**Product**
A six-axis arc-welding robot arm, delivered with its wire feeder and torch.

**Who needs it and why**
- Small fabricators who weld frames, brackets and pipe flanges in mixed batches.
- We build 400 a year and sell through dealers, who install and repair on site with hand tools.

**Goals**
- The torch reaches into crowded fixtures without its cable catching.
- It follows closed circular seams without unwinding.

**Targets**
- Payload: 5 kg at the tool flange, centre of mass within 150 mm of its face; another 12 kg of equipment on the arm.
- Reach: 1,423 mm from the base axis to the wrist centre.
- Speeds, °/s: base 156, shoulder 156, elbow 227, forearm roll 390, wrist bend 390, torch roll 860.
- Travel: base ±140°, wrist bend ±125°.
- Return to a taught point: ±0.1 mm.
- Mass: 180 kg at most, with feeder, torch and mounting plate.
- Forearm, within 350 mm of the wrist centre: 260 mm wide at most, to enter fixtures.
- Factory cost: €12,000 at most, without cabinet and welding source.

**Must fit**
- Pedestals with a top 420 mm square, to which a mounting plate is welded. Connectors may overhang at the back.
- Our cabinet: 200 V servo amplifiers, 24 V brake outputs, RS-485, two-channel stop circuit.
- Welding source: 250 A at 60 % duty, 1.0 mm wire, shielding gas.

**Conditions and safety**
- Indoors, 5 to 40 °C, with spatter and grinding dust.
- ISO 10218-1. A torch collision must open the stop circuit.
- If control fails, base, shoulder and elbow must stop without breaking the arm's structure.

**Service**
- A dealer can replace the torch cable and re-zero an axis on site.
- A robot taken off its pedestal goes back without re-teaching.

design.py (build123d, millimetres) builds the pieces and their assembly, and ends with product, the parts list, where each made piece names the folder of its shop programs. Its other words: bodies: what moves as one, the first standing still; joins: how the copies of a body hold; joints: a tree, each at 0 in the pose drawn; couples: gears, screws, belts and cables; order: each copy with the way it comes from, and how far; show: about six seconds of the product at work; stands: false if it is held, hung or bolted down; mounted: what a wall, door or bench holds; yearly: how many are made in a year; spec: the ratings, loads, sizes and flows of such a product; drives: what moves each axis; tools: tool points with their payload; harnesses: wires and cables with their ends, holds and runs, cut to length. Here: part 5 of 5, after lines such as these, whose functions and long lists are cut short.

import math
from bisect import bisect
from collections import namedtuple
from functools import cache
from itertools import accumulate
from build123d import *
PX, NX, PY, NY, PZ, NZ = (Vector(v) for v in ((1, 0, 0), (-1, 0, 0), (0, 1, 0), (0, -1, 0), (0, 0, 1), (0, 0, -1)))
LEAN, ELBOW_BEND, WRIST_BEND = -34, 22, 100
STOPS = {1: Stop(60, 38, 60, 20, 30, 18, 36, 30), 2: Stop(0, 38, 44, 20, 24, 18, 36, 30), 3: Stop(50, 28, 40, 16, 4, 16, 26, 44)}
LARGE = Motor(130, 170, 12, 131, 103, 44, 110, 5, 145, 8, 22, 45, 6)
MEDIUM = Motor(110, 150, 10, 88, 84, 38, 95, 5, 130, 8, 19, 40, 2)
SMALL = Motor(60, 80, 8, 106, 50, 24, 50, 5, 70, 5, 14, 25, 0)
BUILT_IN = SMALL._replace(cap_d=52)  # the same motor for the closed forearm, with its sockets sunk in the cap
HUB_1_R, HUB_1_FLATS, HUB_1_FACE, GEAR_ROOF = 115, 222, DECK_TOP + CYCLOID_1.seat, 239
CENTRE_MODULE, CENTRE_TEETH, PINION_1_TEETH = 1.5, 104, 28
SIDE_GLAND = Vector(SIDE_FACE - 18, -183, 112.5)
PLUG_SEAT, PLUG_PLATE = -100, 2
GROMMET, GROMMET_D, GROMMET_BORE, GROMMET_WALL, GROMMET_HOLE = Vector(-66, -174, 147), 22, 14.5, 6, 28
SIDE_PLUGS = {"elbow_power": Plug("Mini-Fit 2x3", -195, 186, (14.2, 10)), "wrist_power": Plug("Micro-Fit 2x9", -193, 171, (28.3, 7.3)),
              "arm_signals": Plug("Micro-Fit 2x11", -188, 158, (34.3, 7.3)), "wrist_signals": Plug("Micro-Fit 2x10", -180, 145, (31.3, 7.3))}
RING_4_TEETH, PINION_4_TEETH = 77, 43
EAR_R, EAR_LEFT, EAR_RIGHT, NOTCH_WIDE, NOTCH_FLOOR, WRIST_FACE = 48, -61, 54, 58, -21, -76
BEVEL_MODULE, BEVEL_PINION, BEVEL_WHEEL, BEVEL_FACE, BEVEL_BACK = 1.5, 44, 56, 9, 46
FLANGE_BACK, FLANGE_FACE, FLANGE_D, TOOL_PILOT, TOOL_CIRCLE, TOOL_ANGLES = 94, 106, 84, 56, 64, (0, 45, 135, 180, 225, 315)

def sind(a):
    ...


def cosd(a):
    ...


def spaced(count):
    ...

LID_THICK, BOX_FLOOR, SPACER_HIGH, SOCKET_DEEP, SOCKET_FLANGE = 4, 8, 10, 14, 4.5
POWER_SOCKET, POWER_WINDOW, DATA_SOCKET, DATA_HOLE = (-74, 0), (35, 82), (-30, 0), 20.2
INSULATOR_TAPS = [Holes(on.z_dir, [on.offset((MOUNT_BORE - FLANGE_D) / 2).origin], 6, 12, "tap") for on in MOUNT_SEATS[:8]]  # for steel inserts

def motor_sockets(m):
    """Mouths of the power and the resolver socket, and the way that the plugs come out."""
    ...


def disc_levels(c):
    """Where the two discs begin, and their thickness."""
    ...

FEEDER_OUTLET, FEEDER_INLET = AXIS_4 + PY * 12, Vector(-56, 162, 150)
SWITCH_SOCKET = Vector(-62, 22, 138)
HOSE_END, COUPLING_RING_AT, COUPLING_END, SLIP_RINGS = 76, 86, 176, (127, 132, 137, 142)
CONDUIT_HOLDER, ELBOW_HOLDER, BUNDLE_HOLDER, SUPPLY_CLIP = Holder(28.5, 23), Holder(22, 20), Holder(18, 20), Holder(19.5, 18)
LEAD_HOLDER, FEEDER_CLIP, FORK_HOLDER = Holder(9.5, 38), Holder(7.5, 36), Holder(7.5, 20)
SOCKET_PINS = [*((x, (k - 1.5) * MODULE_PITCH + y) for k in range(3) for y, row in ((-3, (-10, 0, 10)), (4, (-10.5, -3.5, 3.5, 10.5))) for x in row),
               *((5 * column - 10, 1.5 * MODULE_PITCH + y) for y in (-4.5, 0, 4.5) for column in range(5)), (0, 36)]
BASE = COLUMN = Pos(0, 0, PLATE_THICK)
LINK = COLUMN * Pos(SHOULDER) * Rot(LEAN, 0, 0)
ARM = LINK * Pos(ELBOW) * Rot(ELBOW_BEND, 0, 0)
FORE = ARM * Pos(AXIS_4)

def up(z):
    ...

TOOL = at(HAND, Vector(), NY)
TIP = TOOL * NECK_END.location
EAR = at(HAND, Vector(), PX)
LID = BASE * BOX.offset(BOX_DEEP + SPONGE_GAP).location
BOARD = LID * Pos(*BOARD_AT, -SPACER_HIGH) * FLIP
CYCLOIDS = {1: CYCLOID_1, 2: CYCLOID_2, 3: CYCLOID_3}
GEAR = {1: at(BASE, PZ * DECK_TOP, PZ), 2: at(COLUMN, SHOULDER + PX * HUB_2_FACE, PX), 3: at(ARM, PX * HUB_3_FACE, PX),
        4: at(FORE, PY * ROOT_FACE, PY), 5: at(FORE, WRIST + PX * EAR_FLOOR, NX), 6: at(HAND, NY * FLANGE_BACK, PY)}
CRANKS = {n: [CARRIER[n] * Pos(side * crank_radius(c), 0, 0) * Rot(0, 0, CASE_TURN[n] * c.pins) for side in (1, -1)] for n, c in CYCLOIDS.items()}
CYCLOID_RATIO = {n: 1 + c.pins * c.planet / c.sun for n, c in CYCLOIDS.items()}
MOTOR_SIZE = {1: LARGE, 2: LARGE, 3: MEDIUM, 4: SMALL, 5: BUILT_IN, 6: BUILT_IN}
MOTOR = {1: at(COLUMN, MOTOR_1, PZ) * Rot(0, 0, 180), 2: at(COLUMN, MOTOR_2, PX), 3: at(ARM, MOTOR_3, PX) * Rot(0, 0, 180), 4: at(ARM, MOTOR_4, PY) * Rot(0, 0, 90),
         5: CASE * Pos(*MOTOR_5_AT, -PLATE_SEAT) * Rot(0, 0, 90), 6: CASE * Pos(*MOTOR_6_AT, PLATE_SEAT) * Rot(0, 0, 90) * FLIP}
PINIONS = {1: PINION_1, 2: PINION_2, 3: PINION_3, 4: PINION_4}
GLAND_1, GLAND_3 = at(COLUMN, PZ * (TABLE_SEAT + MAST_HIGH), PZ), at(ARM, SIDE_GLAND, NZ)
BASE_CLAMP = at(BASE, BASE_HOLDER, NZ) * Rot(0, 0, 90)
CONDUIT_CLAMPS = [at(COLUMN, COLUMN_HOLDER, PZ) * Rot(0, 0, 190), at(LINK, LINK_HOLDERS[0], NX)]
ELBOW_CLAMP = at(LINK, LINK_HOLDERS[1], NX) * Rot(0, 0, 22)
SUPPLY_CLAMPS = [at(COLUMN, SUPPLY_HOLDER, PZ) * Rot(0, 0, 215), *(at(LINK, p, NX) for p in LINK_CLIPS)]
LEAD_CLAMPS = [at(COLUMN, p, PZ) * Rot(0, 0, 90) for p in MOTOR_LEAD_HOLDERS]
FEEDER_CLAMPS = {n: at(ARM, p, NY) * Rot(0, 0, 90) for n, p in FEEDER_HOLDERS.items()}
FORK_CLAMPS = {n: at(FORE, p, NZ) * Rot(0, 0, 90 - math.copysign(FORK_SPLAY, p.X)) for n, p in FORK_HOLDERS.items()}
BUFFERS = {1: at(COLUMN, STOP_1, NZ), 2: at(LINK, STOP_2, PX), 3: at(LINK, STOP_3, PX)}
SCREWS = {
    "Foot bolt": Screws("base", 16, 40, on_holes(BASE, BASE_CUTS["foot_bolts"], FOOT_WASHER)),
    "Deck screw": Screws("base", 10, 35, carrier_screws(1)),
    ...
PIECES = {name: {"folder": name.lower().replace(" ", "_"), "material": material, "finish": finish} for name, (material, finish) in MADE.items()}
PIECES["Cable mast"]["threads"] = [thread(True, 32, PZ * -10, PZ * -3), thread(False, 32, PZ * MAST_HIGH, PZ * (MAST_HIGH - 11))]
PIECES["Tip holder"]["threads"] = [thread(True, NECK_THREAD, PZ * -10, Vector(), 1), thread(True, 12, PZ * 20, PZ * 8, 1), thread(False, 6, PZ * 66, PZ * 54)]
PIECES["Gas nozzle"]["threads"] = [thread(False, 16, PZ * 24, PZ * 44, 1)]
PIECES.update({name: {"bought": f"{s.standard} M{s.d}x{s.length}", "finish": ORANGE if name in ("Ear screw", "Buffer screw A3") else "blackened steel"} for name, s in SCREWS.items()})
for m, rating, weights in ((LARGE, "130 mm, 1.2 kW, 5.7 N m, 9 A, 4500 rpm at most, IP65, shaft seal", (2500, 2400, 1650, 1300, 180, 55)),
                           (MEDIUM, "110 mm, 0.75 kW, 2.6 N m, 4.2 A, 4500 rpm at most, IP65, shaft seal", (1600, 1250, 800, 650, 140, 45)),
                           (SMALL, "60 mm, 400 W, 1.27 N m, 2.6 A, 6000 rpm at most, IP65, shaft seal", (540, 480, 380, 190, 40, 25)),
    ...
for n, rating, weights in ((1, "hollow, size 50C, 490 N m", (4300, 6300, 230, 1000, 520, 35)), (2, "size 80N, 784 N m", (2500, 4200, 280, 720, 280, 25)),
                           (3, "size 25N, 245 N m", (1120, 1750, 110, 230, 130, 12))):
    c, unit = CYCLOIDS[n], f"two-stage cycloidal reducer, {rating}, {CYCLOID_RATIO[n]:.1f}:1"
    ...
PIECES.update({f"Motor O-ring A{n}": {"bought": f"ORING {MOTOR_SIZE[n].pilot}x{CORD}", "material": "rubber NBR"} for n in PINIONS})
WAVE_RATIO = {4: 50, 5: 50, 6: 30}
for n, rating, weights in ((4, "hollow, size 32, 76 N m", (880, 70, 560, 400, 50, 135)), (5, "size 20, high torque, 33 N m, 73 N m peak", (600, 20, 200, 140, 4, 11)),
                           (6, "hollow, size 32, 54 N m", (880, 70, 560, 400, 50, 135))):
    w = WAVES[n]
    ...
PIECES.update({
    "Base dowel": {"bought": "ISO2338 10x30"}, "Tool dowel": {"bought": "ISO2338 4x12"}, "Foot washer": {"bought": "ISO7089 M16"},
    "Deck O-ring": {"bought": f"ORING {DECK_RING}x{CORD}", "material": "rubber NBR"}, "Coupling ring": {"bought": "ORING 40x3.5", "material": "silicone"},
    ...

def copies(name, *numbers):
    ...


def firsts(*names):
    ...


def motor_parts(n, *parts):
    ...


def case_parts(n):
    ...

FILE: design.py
def reducer_parts(n):
    if n in CYCLOIDS:
        return [*case_parts(n), f"Reducer carrier A{n}-1", *copies(f"Reducer crank A{n}", 1, 2), *copies(f"Cycloid disc A{n}", 1, 2)]
    return [*case_parts(n), *firsts(f"Flexspline A{n}", f"Wave generator A{n}", f"Pilot bearing A{n}")]


def spot(place, *point):
    return [round(v, 4) for v in (place * Pos(*point or (0, 0, 0))).position]


def aim(place, way=PZ):
    return [round(v, 7) for v in (place * Pos(way)).position - place.position]


def hinge(name, on, moves, place, way=PZ, **more):
    return {"name": name, "type": "hinge", "on": on, "moves": moves, "at": spot(place), "axis": aim(place, way), **more}


MOUNT_FIXED = [*firsts("Rotary coupling", "Coupling jacket"), *copies("Slip ring", 1, 2, 3, 4)]
MOUNT_TURNING = firsts("Shock sensor", "Mount liner", "Neck socket", "Brush block")
NECK_PARTS = firsts("Torch neck", "Neck jacket", "Neck conductor", "Neck nut")
CARRIER_WASHERS = {1: copies("Carrier washer", *range(1, 11)), 2: copies("Carrier washer", *range(11, 21)), 3: copies("Elbow washer", *range(1, 9))}
INSERTS = copies("Insulator insert", *range(1, 9))
BODIES = {
    "base": firsts("Base"),
    "column": [*firsts("Column", "Centre bearing", "Tube seal", "Column gland", "Buffer", "Conduit holder", "Supply holder", "O-ring A1", "O-ring A2", "Motor O-ring A1", "Motor O-ring A2"),
               *firsts("Wave washer", "Cable mast", "Stop pin A1", "Buffer washer"), *copies("Lifting eye", 1, 2), *copies("Lead holder", 1, 2), *case_parts(1), *case_parts(2), *motor_parts(1), *motor_parts(2)],
    "link arm": [*firsts("Link arm", "Reducer carrier A2", "Reducer carrier A3", "Elbow holder", "Elbow buffer"), "Conduit holder-2", "Buffer-2", *copies("Supply holder", 2, 3),
                 *firsts("Stop pin A2", "Stop pin A3", "Elbow buffer washer", "Elbow dowel"), "Buffer washer-2", "Carrier dowel-2", *CARRIER_WASHERS[2], *CARRIER_WASHERS[3]],
    "arm": [*firsts("Arm housing", "Plug plate", "Side cover", "Side gland", "Arm sleeve", "Feeder bracket", "Wire feeder", "Feeder cap", "Feeder cover", "O-ring A3"), *copies("Feeder holder", 1, 2),
            *firsts("Motor O-ring A3", "Motor O-ring A4", "Side gasket", "Bulkhead grommet", "Guide bush", "Guide tube", "Guide mouth"), *case_parts(3), *case_parts(4), *motor_parts(3), *motor_parts(4)],
    "forearm": [*firsts("Forearm", "Flexspline A4", "Belt A5", "Belt A6", "Fork bearing outer", "Root seal", "Belt cover A5", "Belt cover A6"), *copies("Motor plate", 1, 2),
                *firsts("Pilot bearing A4", "Output dowel", "Scoop liner"), *copies("Fork holder", 1, 2), *case_parts(5), *motor_parts(5), *motor_parts(6)],
    "wrist": [*firsts("Wrist body", "Flexspline A5", "Pilot bearing A5", "Ear dowel", "Wrist sleeve", "Sealing cap", "Trunnion", "Shaft seal", "Fork bearing inner", "Circlip", "Coupling ring"),
              *copies("Shaft bearing outer", 1, 2), *case_parts(6), *MOUNT_FIXED],
    "torch": [*firsts("Tool flange", "Flexspline A6", "Pilot bearing A6", "Tool dowel", "Insulator", "Mount sleeve", "Torch holder", "Neck collar", "Tip holder", "Neck liner", "Contact tip",
                      "Nozzle bush", "Nozzle seat", "Gas nozzle"), "Root seal-2", "Output dowel-2", *copies("Neck O-ring", 1, 2), *INSERTS, *MOUNT_TURNING, *NECK_PARTS],
    "centre gear": firsts("Centre gear", "Centre wheel"),
    **{f"rotor {n}": [*motor_parts(n, "rotor"), f"Pinion A{n}-1" if n in PINIONS else f"Motor pulley-{n - 4}"] for n in MOTOR},
    "input 4": firsts("Wave generator A4", "Ring gear"), "input 5": firsts("Wave generator A5", "Pulley A5"), "input 6": firsts("Wave generator A6", "Bevel wheel", "Wheel shim"),
    "bevel shaft": [*firsts("Bevel shaft", "Bevel pinion", "Pinion shim", "Pulley A6"), *copies("Shaft key", 1, 2), *copies("Shaft bearing inner", 1, 2)]}
for n, pinion in PINIONS.items():
    BODIES[f"rotor {n}"] += firsts(f"Pinion washer A{n}") if pinion.washer else []
for name, row in SCREWS.items():
    BODIES[row.body] += copies(name)
JOINTS = [  # each range is the axis's own; near the ends of A2 and A3 the controller must keep the arm clear of the base
    hinge("A1", "base", "column", GEAR[1], range=[-155, 155]),
    hinge("A2", "column", "link arm", GEAR[2], range=[-90 - LEAN, 155 - LEAN]),
    hinge("A3", "link arm", "arm", GEAR[3], range=[-200 - ELBOW_BEND, 80 - ELBOW_BEND]),
    hinge("A4", "arm", "forearm", GEAR[4], range=[-165, 165]),
    hinge("A5", "forearm", "wrist", EAR, range=[-140 - WRIST_BEND, 140 - WRIST_BEND]),
    hinge("A6", "wrist", "torch", TOOL * up(FLANGE_BACK)),
    hinge("centre gear", "column", "centre gear", COLUMN * up(GEAR_ROOF)),
    *(hinge(f"rotor {n}", on, f"rotor {n}", MOTOR[n], NZ if n > 4 else PZ) for n, on in enumerate(("column", "column", "arm", "arm", "forearm", "forearm"), 1)),
    hinge("input 4", "arm", "input 4", GEAR[4]), hinge("input 5", "forearm", "input 5", GEAR[5]), hinge("input 6", "wrist", "input 6", TOOL * up(BEVEL_BACK)),
    hinge("bevel shaft", "wrist", "bevel shaft", EAR * up(EAR_RIGHT))]


def couple(follows, drive, ratio, follower, driver, **more):
    return {"follows": follows, "drive": drive, "ratio": ratio, "between": [follower, driver], **more}


COUPLES = [
    couple("centre gear", "A1", -CYCLOID_RATIO[1], "Centre gear-1", "Reducer crank A1-1"),
    couple("rotor 1", "centre gear", -CENTRE_TEETH / PINION_1_TEETH, "Pinion A1-1", "Centre wheel-1"),
    couple("rotor 2", "A2", CYCLOID_RATIO[2], "Pinion A2-1", "Reducer crank A2-1"),
    couple("rotor 3", "A3", -CYCLOID_RATIO[3], "Pinion A3-1", "Reducer crank A3-1"),
    *(couple(f"input {n}", f"A{n}", side * WAVE_RATIO[n], f"Wave generator A{n}-1", f"Flexspline A{n}-1", unit=True) for n, side in ((4, -1), (5, 1), (6, -1))),
    couple("rotor 4", "input 4", -RING_4_TEETH / PINION_4_TEETH, "Pinion A4-1", "Ring gear-1"),
    {"follows": "rotor 5", "drive": "input 5", "between": ["Motor pulley-1", "Pulley A5-1"], "belt": "Belt A5-1"},
    couple("bevel shaft", "input 6", -BEVEL_WHEEL / BEVEL_PINION, "Bevel pinion-1", "Bevel wheel-1"),
    {"follows": "rotor 6", "drive": "bevel shaft", "between": ["Motor pulley-2", "Pulley A6-1"], "belt": "Belt A6-1"}]
for n, carrier, side in ((1, "base", 1), (2, "link arm", -1), (3, "link arm", 1)):
    c = CYCLOIDS[n]
    for k, level in enumerate(disc_levels(c)[0], 1):
        crank, disc = f"crank {n}{'ab'[k - 1]}", f"disc {n}{'ab'[k - 1]}"
        BODIES[crank], BODIES[disc] = copies(f"Reducer crank A{n}", k), copies(f"Cycloid disc A{n}", k)
        JOINTS += [hinge(crank, carrier, crank, CRANKS[n][k - 1] * up(level)), hinge(disc, f"crank {n}a", disc, CRANKS[n][0] * Pos((3 - 2 * k) * c.throw, 0, level))]
        COUPLES += [couple(disc, f"A{n}", -side * c.pins, *BODIES[disc], f"Reducer case A{n}-1", unit=True),
                    couple(crank, f"disc {n}a", -1, *BODIES[crank], f"Cycloid disc A{n}-1", unit=True)]
JOINS = [["Cable tube-1", "Base-1", "press"], ["Tube seal-1", "Column-1", "press"], ["Arm sleeve-1", "Arm housing-1", "press"], ["Wrist sleeve-1", "Wrist body-1", "press"],
         ["Sealing cap-1", "Wrist body-1", "press"], ["Centre wheel-1", "Centre gear-1", "press"], ["Tool dowel-1", "Tool flange-1", "press"],
         ["Root seal-1", "Flexspline A4-1", "press"], ["Root seal-2", "Flexspline A6-1", "press"], ["Shaft seal-1", "Trunnion-1", "press"],
         ["Centre bearing-2", "Reducer carrier A1-1", "press"], ["Fork bearing outer-1", "Forearm-1", "press"],
         ["Bulkhead grommet-1", "Arm housing-1", "press"], ["Guide bush-1", "Wire feeder-1", "press"], ["Guide bush-1", "Guide tube-1", "press"], ["Guide mouth-1", "Guide tube-1", "press"],
         ["Buffer-1", "Stop pin A1-1", "press"], ["Buffer-2", "Stop pin A2-1", "press"], ["Elbow buffer-1", "Stop pin A3-1", "press"],
         ["Carrier dowel-1", "Base-1", "press"], ["Carrier dowel-2", "Link arm-1", "press"], ["Elbow dowel-1", "Link arm-1", "press"],
         ["Output dowel-1", "Forearm-1", "press"], ["Ear dowel-1", "Wrist body-1", "press"], ["Output dowel-2", "Tool flange-1", "press"],
         ["Coupling ring-1", "Wrist sleeve-1", "press"],  # squeezed 14 %: it centres the coupling's jacket, and keeps dust out of the mount
         *([f"{a}-{k}", f"{b}-1", "press"] for a, b in (("Base dowel", "Pedestal plate"), ("Shaft bearing outer", "Trunnion"), ("Shaft bearing inner", "Bevel shaft")) for k in (1, 2))]


# ================================================================ order of assembly
def put(what, place=None, way=PZ, travel=120):
    step = {"put": [what] if isinstance(what, str) else what}
    return {**step, "from": aim(place, way), "travel": travel} if place is not None else step


def screw(name, travel=None):
    row = SCREWS[name]
    return put(copies(name), row.places[0], PZ, travel or row.length + 25)


def group(name, *steps):
    return {"group": name, "steps": list(steps)}


def cycloid_group(n, *steps):
    return group(f"reducer {n}", put(reducer_parts(n)), *steps, put(f"O-ring A{n}-1", GEAR[n]))


def motor_group(n):
    motor = put([*motor_parts(n), *motor_parts(n, "rotor")])
    if n in PINIONS:
        washer = [put(f"Pinion washer A{n}-1", MOTOR[n], NZ)] if PINIONS[n].washer else []
        return group(f"motor {n}", motor, put(f"Motor O-ring A{n}-1", MOTOR[n], NZ), put(f"Pinion A{n}-1", MOTOR[n], NZ), *washer, screw(f"Pinion screw A{n}"))
    return group(f"motor {n}", motor, put(f"Motor plate-{n - 4}", MOTOR[n], NZ), screw(f"Motor screw A{n}", 130), put(f"Motor pulley-{n - 4}", MOTOR[n], NZ), screw(f"Pulley screw A{n}"))


def fit_motor(n):
    return [motor_group(n), put(f"@motor {n}", MOTOR[n], PZ if n in PINIONS else NZ, 180), screw(f"Motor screw A{n}" if n in PINIONS else f"Plate screw A{n}", 180)]


def fit_stop(n, buffer, washer):
    """The pin goes in with its buffer on, as it does when it is renewed."""
    return [group(f"stop {n}", put(f"Stop pin A{n}-1"), put(buffer, BUFFERS[n]), put(washer, BUFFERS[n]), screw(f"Buffer screw A{n}")),
            put(f"@stop {n}", BUFFERS[n], NZ if STOPS[n].head else PZ, 130), screw(f"Stop screw A{n}")]


ORDER = [
    cycloid_group(1, put("Centre bearing-2", GEAR[1])),  # pressed by its outer ring, with the carrier's output face on the anvil
    group("centre gear", put("Centre gear-1"), put("Centre wheel-1", COLUMN)),
    group("column", put("Column-1"), put("Tube seal-1", COLUMN, NZ), put("Wave washer-1", COLUMN, NZ), put("Centre bearing-1", COLUMN, NZ), put("@centre gear", COLUMN, NZ),
          put("@reducer 1", COLUMN, NZ), screw("Case screw A1"), *fit_stop(1, "Buffer-1", "Buffer washer-1"), put(copies("Lifting eye", 1, 2), COLUMN),
          screw("Grease plug A1"), put("Cable mast-1", COLUMN), put([*firsts("Column gland", "Conduit holder", "Supply holder"), *copies("Lead holder", 1, 2)], COLUMN)),
    group("base", put("Base-1"), put("Cable tube-1", BASE, NZ, 270), screw("Deck plug", 130), screw("Drain plug A1"), put(firsts("Deck O-ring", "Outlet O-ring"), BASE, PZ, 160),
          put("Carrier dowel-1", BASE, PZ, 160), put("@column", BASE, PZ, 160), put(CARRIER_WASHERS[1], BASE, NZ, 170), screw("Deck screw", 170), put("Bundle holder-1", BASE, NZ)),
    put("Pedestal plate-1"), put(copies("Base dowel", 1, 2), BASE), put("@base", BASE), put(copies("Foot washer", 1, 2, 3, 4), BASE, PZ, 30), screw("Foot bolt"),
    *fit_motor(1),
    cycloid_group(2), put("@reducer 2", COLUMN, NX), screw("Case screw A2"), screw("Grease plug A2"), *fit_motor(2),
    group("link arm", put("Link arm-1"), put(["Carrier dowel-2", "Elbow dowel-1"], LINK, PX), screw("Link plug", 80),
          *fit_stop(2, "Buffer-2", "Buffer washer-2"), *fit_stop(3, "Elbow buffer-1", "Elbow buffer washer-1"),
          put(["Conduit holder-2", "Elbow holder-1", *copies("Supply holder", 2, 3)], LINK, NX)),
    put("@link arm", LINK, NX), put(CARRIER_WASHERS[2], LINK, NX), screw("Shoulder screw", 120),
    cycloid_group(3),
    group("reducer 4", put(reducer_parts(4)), put("Ring gear-1", GEAR[4]), screw("Ring gear screw")),
    group("arm", put("Arm housing-1"), put("@reducer 3", ARM, NX), screw("Case screw A3"), screw("Grease plug A3"), put("@reducer 4", ARM, NY), screw("Case screw A4"), screw("Grease plug A4"),
          put("Arm sleeve-1", ARM, PY, 180), put("Root seal-1", ARM, NY)),
    put("@arm", ARM, PX), put(CARRIER_WASHERS[3], LINK, NX), screw("Elbow screw", 100), *fit_motor(3), *fit_motor(4),
    group("forearm", put("Forearm-1"), put("Output dowel-1", FORE, PY)), put("@forearm", FORE, NY), screw("Root screw", 450),
    group("reducer 6", put(reducer_parts(6)), put("Wheel shim-1", GEAR[6]), put("Bevel wheel-1", GEAR[6]), screw("Bevel wheel screw")),
    group("wrist", put("Wrist body-1"), put("@reducer 6", TOOL), screw("Case screw A6"), put("Wrist sleeve-1", TOOL, NZ, 160), put("Root seal-2", TOOL),
          put("Ear dowel-1", EAR, NZ)),
    group("reducer 5", put(reducer_parts(5)), put("Pulley A5-1", GEAR[5]), screw("Wheel screw A5", 50)),
    put("@wrist", FORE, NY, 160), put("@reducer 5", GEAR[5]), screw("Case screw A5"), screw("Ear screw", 180), put("Sealing cap-1", EAR),
    group("trunnion", put("Trunnion-1"), put("Shaft seal-1", EAR, NZ), *(put([f"Shaft bearing inner-{k}", f"Shaft bearing outer-{k}"], EAR, way) for k, way in ((1, NZ), (2, PZ)))),
    group("bevel shaft", put("Bevel shaft-1"), put("Shaft key-1", EAR, PX), put("Bevel pinion-1", EAR), put("Pinion shim-1", EAR), put("@trunnion", EAR), put("Shaft key-2", EAR, PX),
          put("Pulley A6-1", EAR), screw("Wheel screw A6")),
    {**put("@bevel shaft", EAR), "lead": 310, "at": spot(EAR)},  # the spiral teeth are turned into mesh
    screw("Trunnion screw", 60), put(firsts("Fork bearing inner", "Fork bearing outer"), EAR), put("Circlip-1", EAR), screw("Oil plug"),
    put(copies("Fork holder", 1, 2), FORE, NZ), *fit_motor(5), *fit_motor(6),
    *({"put": [f"Belt A{n}-1"], "in_place": "wound"} for n in (5, 6)),  # hooked over the motor's flanged pulley, slid onto the plain one at the wrist, then tensioned
    put("Belt cover A5-1", FORE, NX), screw("Cover screw A5"), put("Belt cover A6-1", FORE, PX), screw("Cover screw A6"),
    group("insulator", put("Insulator-1"), *(put(insert, TOOL, taps.way, 30) for insert, taps in zip(INSERTS, INSULATOR_TAPS))),
    group("flange", put("Tool flange-1"), put("Output dowel-2", TOOL, NZ), put("Tool dowel-1", TOOL)),
    put("@flange", TOOL), screw("Flange screw"), put("@insulator", TOOL), screw("Insulator screw"), put("Mount sleeve-1", TOOL),
    group("torch mount", put([*MOUNT_TURNING, *MOUNT_FIXED]), put("Coupling ring-1", TOOL, NZ)), put("@torch mount", TOOL),
    *(put(f"Mount screw-{k}", place, PZ, 30) for k, place in enumerate(SCREWS["Mount screw"].places, 1)),
    put("Torch holder-1", TOOL), screw("Holder screw"), screw("Holder lock screw"),
    group("neck", put(NECK_PARTS), *(put(f"Neck O-ring-{k}", TOOL, NZ) for k in (2, 1))), put("@neck", TOOL), {"put": ["Neck liner-1"], "in_place": "threaded"},
    *(put(copy, TIP) for copy in firsts("Neck collar", "Tip holder", "Contact tip")), put(firsts("Nozzle bush", "Nozzle seat"), TIP), put("Gas nozzle-1", TIP),
    group("feeder", put(firsts("Wire feeder", "Feeder cap", "Feeder cover")), screw("Feeder cap screw"), screw("Feeder cover screw"),
          put("Feeder bracket-1", ARM, NZ), screw("Feeder screw"), put(copies("Feeder holder", 1, 2), ARM, NY)),
    put("Bulkhead grommet-1", ARM, NX), put("@feeder", ARM, PY, 220), screw("Bracket screw"), put("Plug plate-1", ARM, NX), screw("Plug plate screw", 80),
    # The bush is threaded on the hose before that is coupled to the feeder; tube, mouth and liner are then slid over it from the front.
    *({"put": [copy], "path": [aim(FORE, move) for move in moves]} for copy, *moves in (
        ("Guide bush-1", NY * 30, PZ * 160), ("Guide tube-1", NY * 240, PZ * 4, NY * 460), ("Guide mouth-1", NY * 120, NZ * 120), ("Scoop liner-1", NY * 30, NZ * 180))),
    screw("Liner screw", 80), put("Side gasket-1", ARM, NX),
    put("Box gasket-1", LID), put("Connector box-1", LID), screw("Box screw", 130), put("Earth lock washer-1", LID), screw("Earth screw", 130),
    put("Side cover-1", ARM, NX), screw("Side cover screw"), put("Side gland-1", GLAND_3, PZ, 30),
    group("lid", put("Connector plate-1"), put("Motor socket-1", LID), screw("Socket screw"), put("Data socket-1", LID), put("Data socket nut-1", LID, NZ),
          put(copies("Board spacer", 1, 2, 3, 4), BOARD), put("Resolver board-1", BOARD), screw("Board screw")),
    put("Lid gasket-1", LID), put("@lid", LID), screw("Lid screw")]


# ================================================================ wiring
# Supply and drivers stand in the cabinet, which plugs in at the base.
#   Motors: one servo amplifier each, on 3 x 200 V from a fused transformer. U, V, W and PE run from the motor socket: A1 and A2 9 A (26 A peak) and A3 4.2 A (11 A)
#     on its 40 A contacts, A4 to A6 2.6 A (7.8 A) on its 10 A contacts. Each amplifier limits its current to the axis's peak torque.
#   Brakes: 24 V from the cabinet's brake outputs, 0.8 A (A1 to A3) and 0.3 A (A4 to A6), in a module shared with the PE of A1 to A3; springs shut them when the current is off.
#   Resolvers and winding sensors: four twisted pairs in one screen each, to the resolver board, which earths the screens and takes 24 V, 0.2 A and RS-485 from the data socket.
#   Stop: the cabinet's two-channel circuit cuts the amplifiers and the 24 V of the brakes. Both contacts of the torch's collision switch lie in it: they cross A6
#     on the mount's slip rings, and go on through the torch hose, the feeder's switch socket and both harnesses to the data socket.
#   Welding: current (250 A), gas and the feeder's 42 V, 3 A come from the welding source in the supply hose, and go on in the torch hose.
# The side box and the connector box are closed by flat gaskets; the two sockets bring their own, and the resolver board is varnished.
# The wrist motors' plugs are sealed round their rims and wires with neutral-cure silicone before the scoop liner goes on.
# The arm's harness and the lower one are made and tested on the bench, and meet at four plug pairs on a plate in the side box. The side cover is threaded on the lower one,
# which is drawn in from the elbow downward, contacts first; it is clamped in the base before the connector box goes on.
BUS_NETS, SWITCH_NETS = ("RS485_A", "RS485_B"), ("STOP1_OUT", "STOP1_BACK", "STOP2_OUT", "STOP2_BACK")
DATA_NETS = ("+24V", "GND", *BUS_NETS, *SWITCH_NETS)
CORE_COLOURS = ("white", "brown", "green", "yellow", "grey", "pink", "blue", "red", "black")  # the last is the screen's sleeved drain wire
MOTOR_WIRES = {LARGE: (1.5, 9, 0.8), MEDIUM: (0.75, 4.2, 0.8), SMALL: (0.5, 2.6, 0.3), BUILT_IN: (0.5, 2.6, 0.3)}  # mm2, motor amps, brake amps
MOTOR_PLUGS = {LARGE: ("M17 6", "M17 9"), MEDIUM: ("M17 6", "M17 9"), SMALL: ("M12 power 6", "M12 12"), BUILT_IN: ("Micro-Fit 2x3", "Micro-Fit 2x5")}  # those in the open are sealed to IP67
POWER_PAIR = {3: ("elbow_power", 0), 4: ("wrist_power", 0), 5: ("wrist_power", 6), 6: ("wrist_power", 12)}  # plug pair, and the pins before this lead's own
SIGNAL_PAIR = {3: ("arm_signals", 0), 4: ("arm_signals", 9), 5: ("wrist_signals", 0), 6: ("wrist_signals", 9)}
SWITCH_PAIR = ("arm_signals", 18)


def resolver_nets(n):
    return "EXC_P", "EXC_N", f"SIN_P{n}", f"SIN_N{n}", f"COS_P{n}", f"COS_N{n}", f"TEMP{n}", "GND", "SCREEN"


def motor_plugs(*axes):
    ends = {}
    for n in axes:
        mouths, out = motor_sockets(MOTOR_SIZE[n])
        for name, kind, mouth in zip(("power", "resolver"), MOTOR_PLUGS[MOTOR_SIZE[n]], mouths):
            ends[f"{name}{n}"] = {"on": motor_parts(n, "housing")[0], "by": kind, "at": spot(MOTOR[n], *mouth), "out": aim(MOTOR[n], out), "row": aim(MOTOR[n], PY if out.Z else out.cross(PZ)),
                                  "keyed": "by a numbered sleeve", **({"exit": aim(ARM, Vector(0, -1, -1).normalized())} if n == 4 else {})}
    return ends


def side_plugs(out, mates=None):
    return {name: {"on": "Plug plate-1", "by": plug.kind, "at": spot(ARM, PLUG_SEAT - PLUG_PLATE, plug.row, plug.high), "out": aim(ARM, out), "row": aim(ARM, PY),
                   **({"mates": f"{mates}.{name}", "fitted_in_place": True} if mates else {}), **({"amps": 13} if name == "elbow_power" else {})}  # the Mini-Fit pair has high-current contacts
            for name, plug in SIDE_PLUGS.items()}


def pins(end, before=0):
    return [f"{end}.{before + pin}" for pin in range(1, 7)]


def socket_pins(n):
    """U, V, W, PE and both brake leads of an axis in the motor socket."""
    first = 7 * (n - 1) + 1 if n <= 3 else 7 * (n - 4) + 4
    return [f"motors.{pin}" for pin in (first, first + 1, first + 2, 33 + n if n <= 3 else first + 3, 20 + 2 * n, 21 + 2 * n)]


def motor_wires(n, starts, ends):
    size, amps, brake = MOTOR_WIRES[MOTOR_SIZE[n]]
    rows = [(f"U{n}", size, "black", amps), (f"V{n}", size, "brown", amps), (f"W{n}", size, "grey", amps), ("PE", size, "green-yellow", 0),
            (f"BRAKE{n}+", 0.34, "red", brake), (f"BRAKE{n}-", 0.34, "blue", brake)]
    return [[net, start, end, f"{mm2} mm2 PTFE 600 V {colour}", load] for start, end, (net, mm2, colour, load) in zip(starts, ends, rows)]


def cable(kind, d, nets, start, end):
    cores = [[net, str(start[1] + pin), str(end[1] + pin), colour, 0.03] for pin, (net, colour) in enumerate(zip(nets, CORE_COLOURS), 1)]
    return {"kind": kind, "d": d, "from": start[0], "to": end[0], "cores": cores}


def resolver_cable(n, start, end):
    return cable("9x0.08 twisted pair screened robot cable", 4.2, resolver_nets(n), start, end)


def switch_cable(start, end):
    return cable("4x0.14 robot cable", 3.9, SWITCH_NETS, start, end)


def clamp(copy, place, holder):
    return {"by": copy, "at": spot(place, 0, 0, holder.high), "along": aim(place, PX)}


def breakout(link, point, way):
    return {"at": spot(link, *point), "along": aim(link, Vector(way).normalized())}


def run(start, length, link, points, end, cover="sleeve"):
    return {"via": [start, length, *(spot(link, *p) for p in points), end], **({"cover": cover} if cover else {})}


def socket_back(copy, centre, contacts, by):
    """The contacts on the back of a socket in the connector plate."""
    deep = LID_THICK - SOCKET_DEEP
    return {"on": copy, "by": by, "at": spot(LID, *centre, deep), "out": aim(LID, NZ),
            "pins": {str(k): spot(LID, centre[0] + x, centre[1] + y, deep) for k, (x, y) in enumerate(contacts, 1)}}


ROBOT_HARNESS = {
    "name": "Robot", "after": "Side gasket-1",
    "ends": {
        "motors": socket_back("Motor socket-1", POWER_SOCKET, SOCKET_PINS, "ferrule"),
        "earth": {"on": "Earth screw-1", "by": "ring M6", "at": spot(SCREWS["Earth screw"].places[0], 0, 0, -1), "out": aim(LID, PX), "row": aim(LID), "after": "Earth screw-1"},
        **{f"board{n}": {"board": "Resolver board-1", "ref": f"J{n}", "keyed": "by a numbered sleeve"} for n in MOTOR},
        "switch": {"board": "Resolver board-1", "ref": "J8"}, **motor_plugs(1, 2), **side_plugs(NX)},
    "holds": {
        "box": breakout(BASE, (0, 183, 45), PY), "base": clamp("Bundle holder-1", BASE_CLAMP, BUNDLE_HOLDER),
        "column": {"by": "Column gland-1", "at": spot(GLAND_1, 0, 0, 12), "along": aim(GLAND_1)},
        **{name: clamp(f"Conduit holder-{k}", CONDUIT_CLAMPS[k - 1], CONDUIT_HOLDER) for k, name in enumerate(("table", "shoulder"), 1)},
        **{f"motor{n}": clamp(f"Lead holder-{n}", LEAD_CLAMPS[n - 1], LEAD_HOLDER) for n in (1, 2)},
        "elbow": clamp("Elbow holder-1", ELBOW_CLAMP, ELBOW_HOLDER),
        "side": {"by": "Side gland-1", "at": spot(GLAND_3, 0, 0, 12), "along": aim(GLAND_3), "after": "Side gland-1"}},
    "runs": [
        # The loops in the box let the connector plate stand 85 mm off while it is plugged.
        run("motors", 185, BASE, [(68, 215, 88), (35, 230, 92), (8, 228, 52)], "box", None), run("earth", 175, BASE, [(45, 200, 40), (70, 225, 28), (88, 225, 50)], "motors", None),
        *(run(end, 175, BASE, [(-40, 228, 88), (-82, 222, 76), (-60, 215, 40)], "box", None) for end in (*(f"board{n}" for n in MOTOR), "switch")),
        run("box", 35, BASE, [], "base"),
        # 340 mm lie on axis 1, between the tube's mouth and the gland on the mast: 456 degrees a metre each way.
        run("base", 540, BASE, [(0, 40, 50), (0, 0, 110), (0, 0, 220), (0, 0, 400)], "column", "braid"),
        run("column", 320, COLUMN, [(12, -6, 492), (55, -25, 480), (84, -32, 360), (92, -15, 308)], "motor1"),
        run("motor1", 132, COLUMN, [(85, 80, 290)], "power1"), run("motor1", 92, COLUMN, [(82, 65, 308)], "resolver1", None),
        run("column", 305, COLUMN, [(12, 2, 490), (52, 0, 478), (68, -10, 360), (74, -28, 308)], "motor2"),
        run("motor2", 130, COLUMN, [(74, -100, 302), (76, -145, 312)], "power2"), run("motor2", 162, COLUMN, [(72, -100, 300), (70, -170, 315)], "resolver2", None),
        run("column", 345, COLUMN, [(-12, 3, 490), (-58, 18, 482), (-78, 48, 380), (-86, 64, 305)], "table"),
        run("table", 540, COLUMN, [(-210, 0, 280), (-200, -120, 290), (-175, -185, 360), (-160, -160, 440)], "shoulder", "conduit 21"),
        run("shoulder", 198, LINK, [(-138, -2, 175), (-139, -7, 220), (-172, -10, 270)], "elbow"),
        run("elbow", 630, LINK, [(-180, 66, 397), (-162, 122, 484), (-148, 82, 574), (-144, -21, 584), (-145, -124, 569)], "side", "conduit 16"),  # its slack lies flat along the link arm
        *(run("side", plug.high - 75, ARM, [(SIDE_GLAND.X, SIDE_GLAND.Y, plug.high - 20)], name, None) for name, plug in SIDE_PLUGS.items())],
    "wires": [*(wire for n in MOTOR for wire in motor_wires(n, socket_pins(n), pins(*POWER_PAIR.get(n, (f"power{n}",))))),
              ["PE", f"motors.{len(SOCKET_PINS)}", "earth.1", "2.5 mm2 green-yellow"]],
    "cables": [*(resolver_cable(n, (f"board{n}", 0), SIGNAL_PAIR.get(n, (f"resolver{n}", 0))) for n in MOTOR), switch_cable(("switch", 0), SWITCH_PAIR)]}
ARM_HARNESS = {
    "name": "Arm", "after": "Bracket screw-1",
    "ends": {**side_plugs(PX, "Robot"), **motor_plugs(*POWER_PAIR), "switch": {"on": "Wire feeder-1", "by": "M8 4", "at": spot(ARM, *SWITCH_SOCKET), "out": aim(ARM, NY)}},
    "holds": {"window": {"by": "Bulkhead grommet-1", **breakout(ARM, GROMMET + PX * 2, PX), "after": "Plug plate screw-1"},
              "head": breakout(ARM, (-35, -128, 165), PY), "motor3": breakout(ARM, (50, -30, 128), (1, 0.3, -0.4)),
              **{f"feeder{n}": clamp(f"Feeder holder-{n - 4}", place, FEEDER_CLIP) for n, place in FEEDER_CLAMPS.items()},
              **{f"fork{n}": clamp(f"Fork holder-{n - 4}", place, FORK_HOLDER) for n, place in FORK_CLAMPS.items()}},
    "runs": [  # the sleeves are of silicone-coated glass, against spatter
        *(run(name, length, ARM, [], "window", None) for name, length in zip(SIDE_PLUGS, (60, 50, 38, 32))), run("window", 69, ARM, [], "head"),
        run("head", 150, ARM, [(-30, -80, 146), (8, -48, 132)], "motor3"),
        run("motor3", 100, ARM, [(78, -16, 95)], "power3"), run("motor3", 108, ARM, [(76, -8, 95)], "resolver3", None),
        run("head", 82, ARM, [], "power4"), run("head", 96, ARM, [], "resolver4", None),
        run("head", 135, ARM, [], "switch", None),
        run("motor3", 118, ARM, [(84, -10, 136)], "feeder5"), run("head", 156, ARM, [(-70, -62, 170), (-82, -26, 170)], "feeder6"),
        # Each wrist motor's leads pass axis 4 on their own side of the guide tube, and wind round it as the forearm turns.
        *(run(f"feeder{n}", 348, FORE, [(side * 20, -45, 0), (side * 18.5, -176, 0), (side * 18.5, -270, 0)], f"fork{n}") for n, side in ((5, 1), (6, -1))),
        run("fork5", 70, FORE, [(50, -356, 8)], "power5", None), run("fork5", 65, FORE, [(43, -356, 8)], "resolver5", None),
        run("fork6", 77, FORE, [], "power6", None), run("fork6", 74, FORE, [], "resolver6", None)],
    "wires": [wire for n, pair in POWER_PAIR.items() for wire in motor_wires(n, pins(*pair), pins(f"power{n}"))],
    "cables": [*(resolver_cable(n, pair, (f"resolver{n}", 0)) for n, pair in SIGNAL_PAIR.items()), switch_cable(SWITCH_PAIR, ("switch", 0))]}
DATA_HARNESS = {
    "name": "Data", "after": "Board screw-1",
    "ends": {"socket": socket_back("Data socket-1", DATA_SOCKET, [(6 * cosd(a), 6 * sind(a)) for a in spaced(len(DATA_NETS))], "solder"),
             "board": {"board": "Resolver board-1", "ref": "J7"}},
    "runs": [run("socket", 80, LID, [(-14, 12, -42)], "board", "twisted")],
    "wires": [[net, f"socket.{pin}", f"board.{pin}", f"AWG24 {colour}", 0.2] for pin, (net, colour) in enumerate(zip(DATA_NETS, CORE_COLOURS), 1)]}
TORCH_HOSE = {
    "name": "Torch hose", "after": "Plug plate screw-1",
    "ends": {"feeder": {"on": "Wire feeder-1", "by": "fitting", "at": spot(ARM, *FEEDER_OUTLET), "out": aim(ARM, NY)},
             "torch": {"on": "Rotary coupling-1", "by": "fitting", "at": spot(TOOL, 0, 0, HOSE_END), "out": aim(TOOL, NZ), "after": "Liner screw-1"}},
    "runs": [run("feeder", 745, FORE, [(0, y, z) for y, z in ((-100, 0), (-200, 0), (-280, 0), (-330, -1), (-380, 2), (-425, 12), (-475, 38), (-535, 60), (-585, 46), (-612, 0))], "torch")],
    "cables": [{"kind": kind, "d": d, "from": "feeder", "to": "torch"}
               for kind, d in (*[("black silicone welding robot cable 6 mm2", 4.8)] * 6, ("black TPE-E gas hose 6x4", 6), ("black wire guide hose 4x2", 4), ("black switch robot cable", 3.9))]}

SUPPLY_HOSE = {
    "name": "Supply hose", "after": "Bracket screw-1",
    "ends": {"source": {"by": "open", "body": "column", "at": spot(COLUMN, -50, 240, 285), "out": aim(COLUMN, NY)},  # it hangs on in a loop to the welding source
             "feeder": {"on": "Wire feeder-1", "by": "fitting", "at": spot(ARM, *FEEDER_INLET), "out": aim(ARM, PY)}},
    "holds": {name: clamp(f"Supply holder-{k}", SUPPLY_CLAMPS[k - 1], SUPPLY_CLIP) for k, name in enumerate(("table", "lower", "upper"), 1)},
    "runs": [run("source", 145, COLUMN, [], "table"),
             run("table", 620, COLUMN, [(-185, 60, 315), (-195, -50, 320), (-185, -110, 400), (-185, -70, 490)], "lower"), run("lower", 80, LINK, [], "upper"),
             run("upper", 780, LINK, [(-250, 90, 400), (-270, 220, 560), (-150, 230, 780)], "feeder")],
    "cables": [{"kind": kind, "d": d, "from": "source", "to": "feeder"}
               for kind, d in (("black welding robot cable 35 mm2", 11), ("black PU gas hose 6x4", 6), ("black wire guide hose 6x3", 6), ("black feeder control robot cable", 6))]}
HARNESSES = [ARM_HARNESS, ROBOT_HARNESS, DATA_HARNESS, TORCH_HOSE, SUPPLY_HOSE]

RATINGS = {1: (450, 1100, 156), 2: (700, 1700, 156), 3: (200, 550, 227), 4: (40, 100, 390), 5: (30, 70, 390), 6: (10, 25, 860)}  # N m rated and peak, degrees a second
product = {
    "name": "Six-axis hollow-wrist arc welding robot",
    "yearly": 400,
    "pieces": PIECES, "bodies": BODIES, "joins": JOINS, "joints": JOINTS, "couples": COUPLES, "order": ORDER, "harnesses": HARNESSES,
    "drives": [{"joint": f"A{n}", "by": motor_parts(n, "stator", "rotor"), "rated": rated, "peak": peak, "speed": speed, "brake": True, **({"with": "A5"} if n == 6 else {})}
               for n, (rated, peak, speed) in RATINGS.items()],
    "tools": [{"on": "Tool flange-1", "at": spot(TOOL, 0, 0, FLANGE_FACE), "payload_kg": 5}],
    "stands": False, "mounted": ["Pedestal plate-1"],
    "show": [{"move": {"A1": -78, "A2": 45, "A3": -25, "A4": -25, "A5": -30, "A6": -90}, "seconds": 1.2}, {"move": {"A2": 58, "A5": -43}, "seconds": 0.6},
             {"move": {"A1": 78, "A4": 25, "A6": 90}, "seconds": 3, "steady": True},
             {"move": {f"A{n}": 0 for n in RATINGS}, "seconds": 1.2}],
    "spec": {"grams": 126000 + 28000 + 7000,  # robot, pedestal plate, and an estimate for feeder and torch
             "loads": [{"on": "Tool flange-1", "newtons": 50}, {"on": "Feeder bracket-1", "newtons": 120}],  # payload, and the load on the arm
             "flows": [{"of": "shielding gas", "bar": 0.1, "in": spot(TOOL, 0, 0, HOSE_END + 2), "out": spot(TIP, 5.5, 0, 90), "bore": 2}]}}
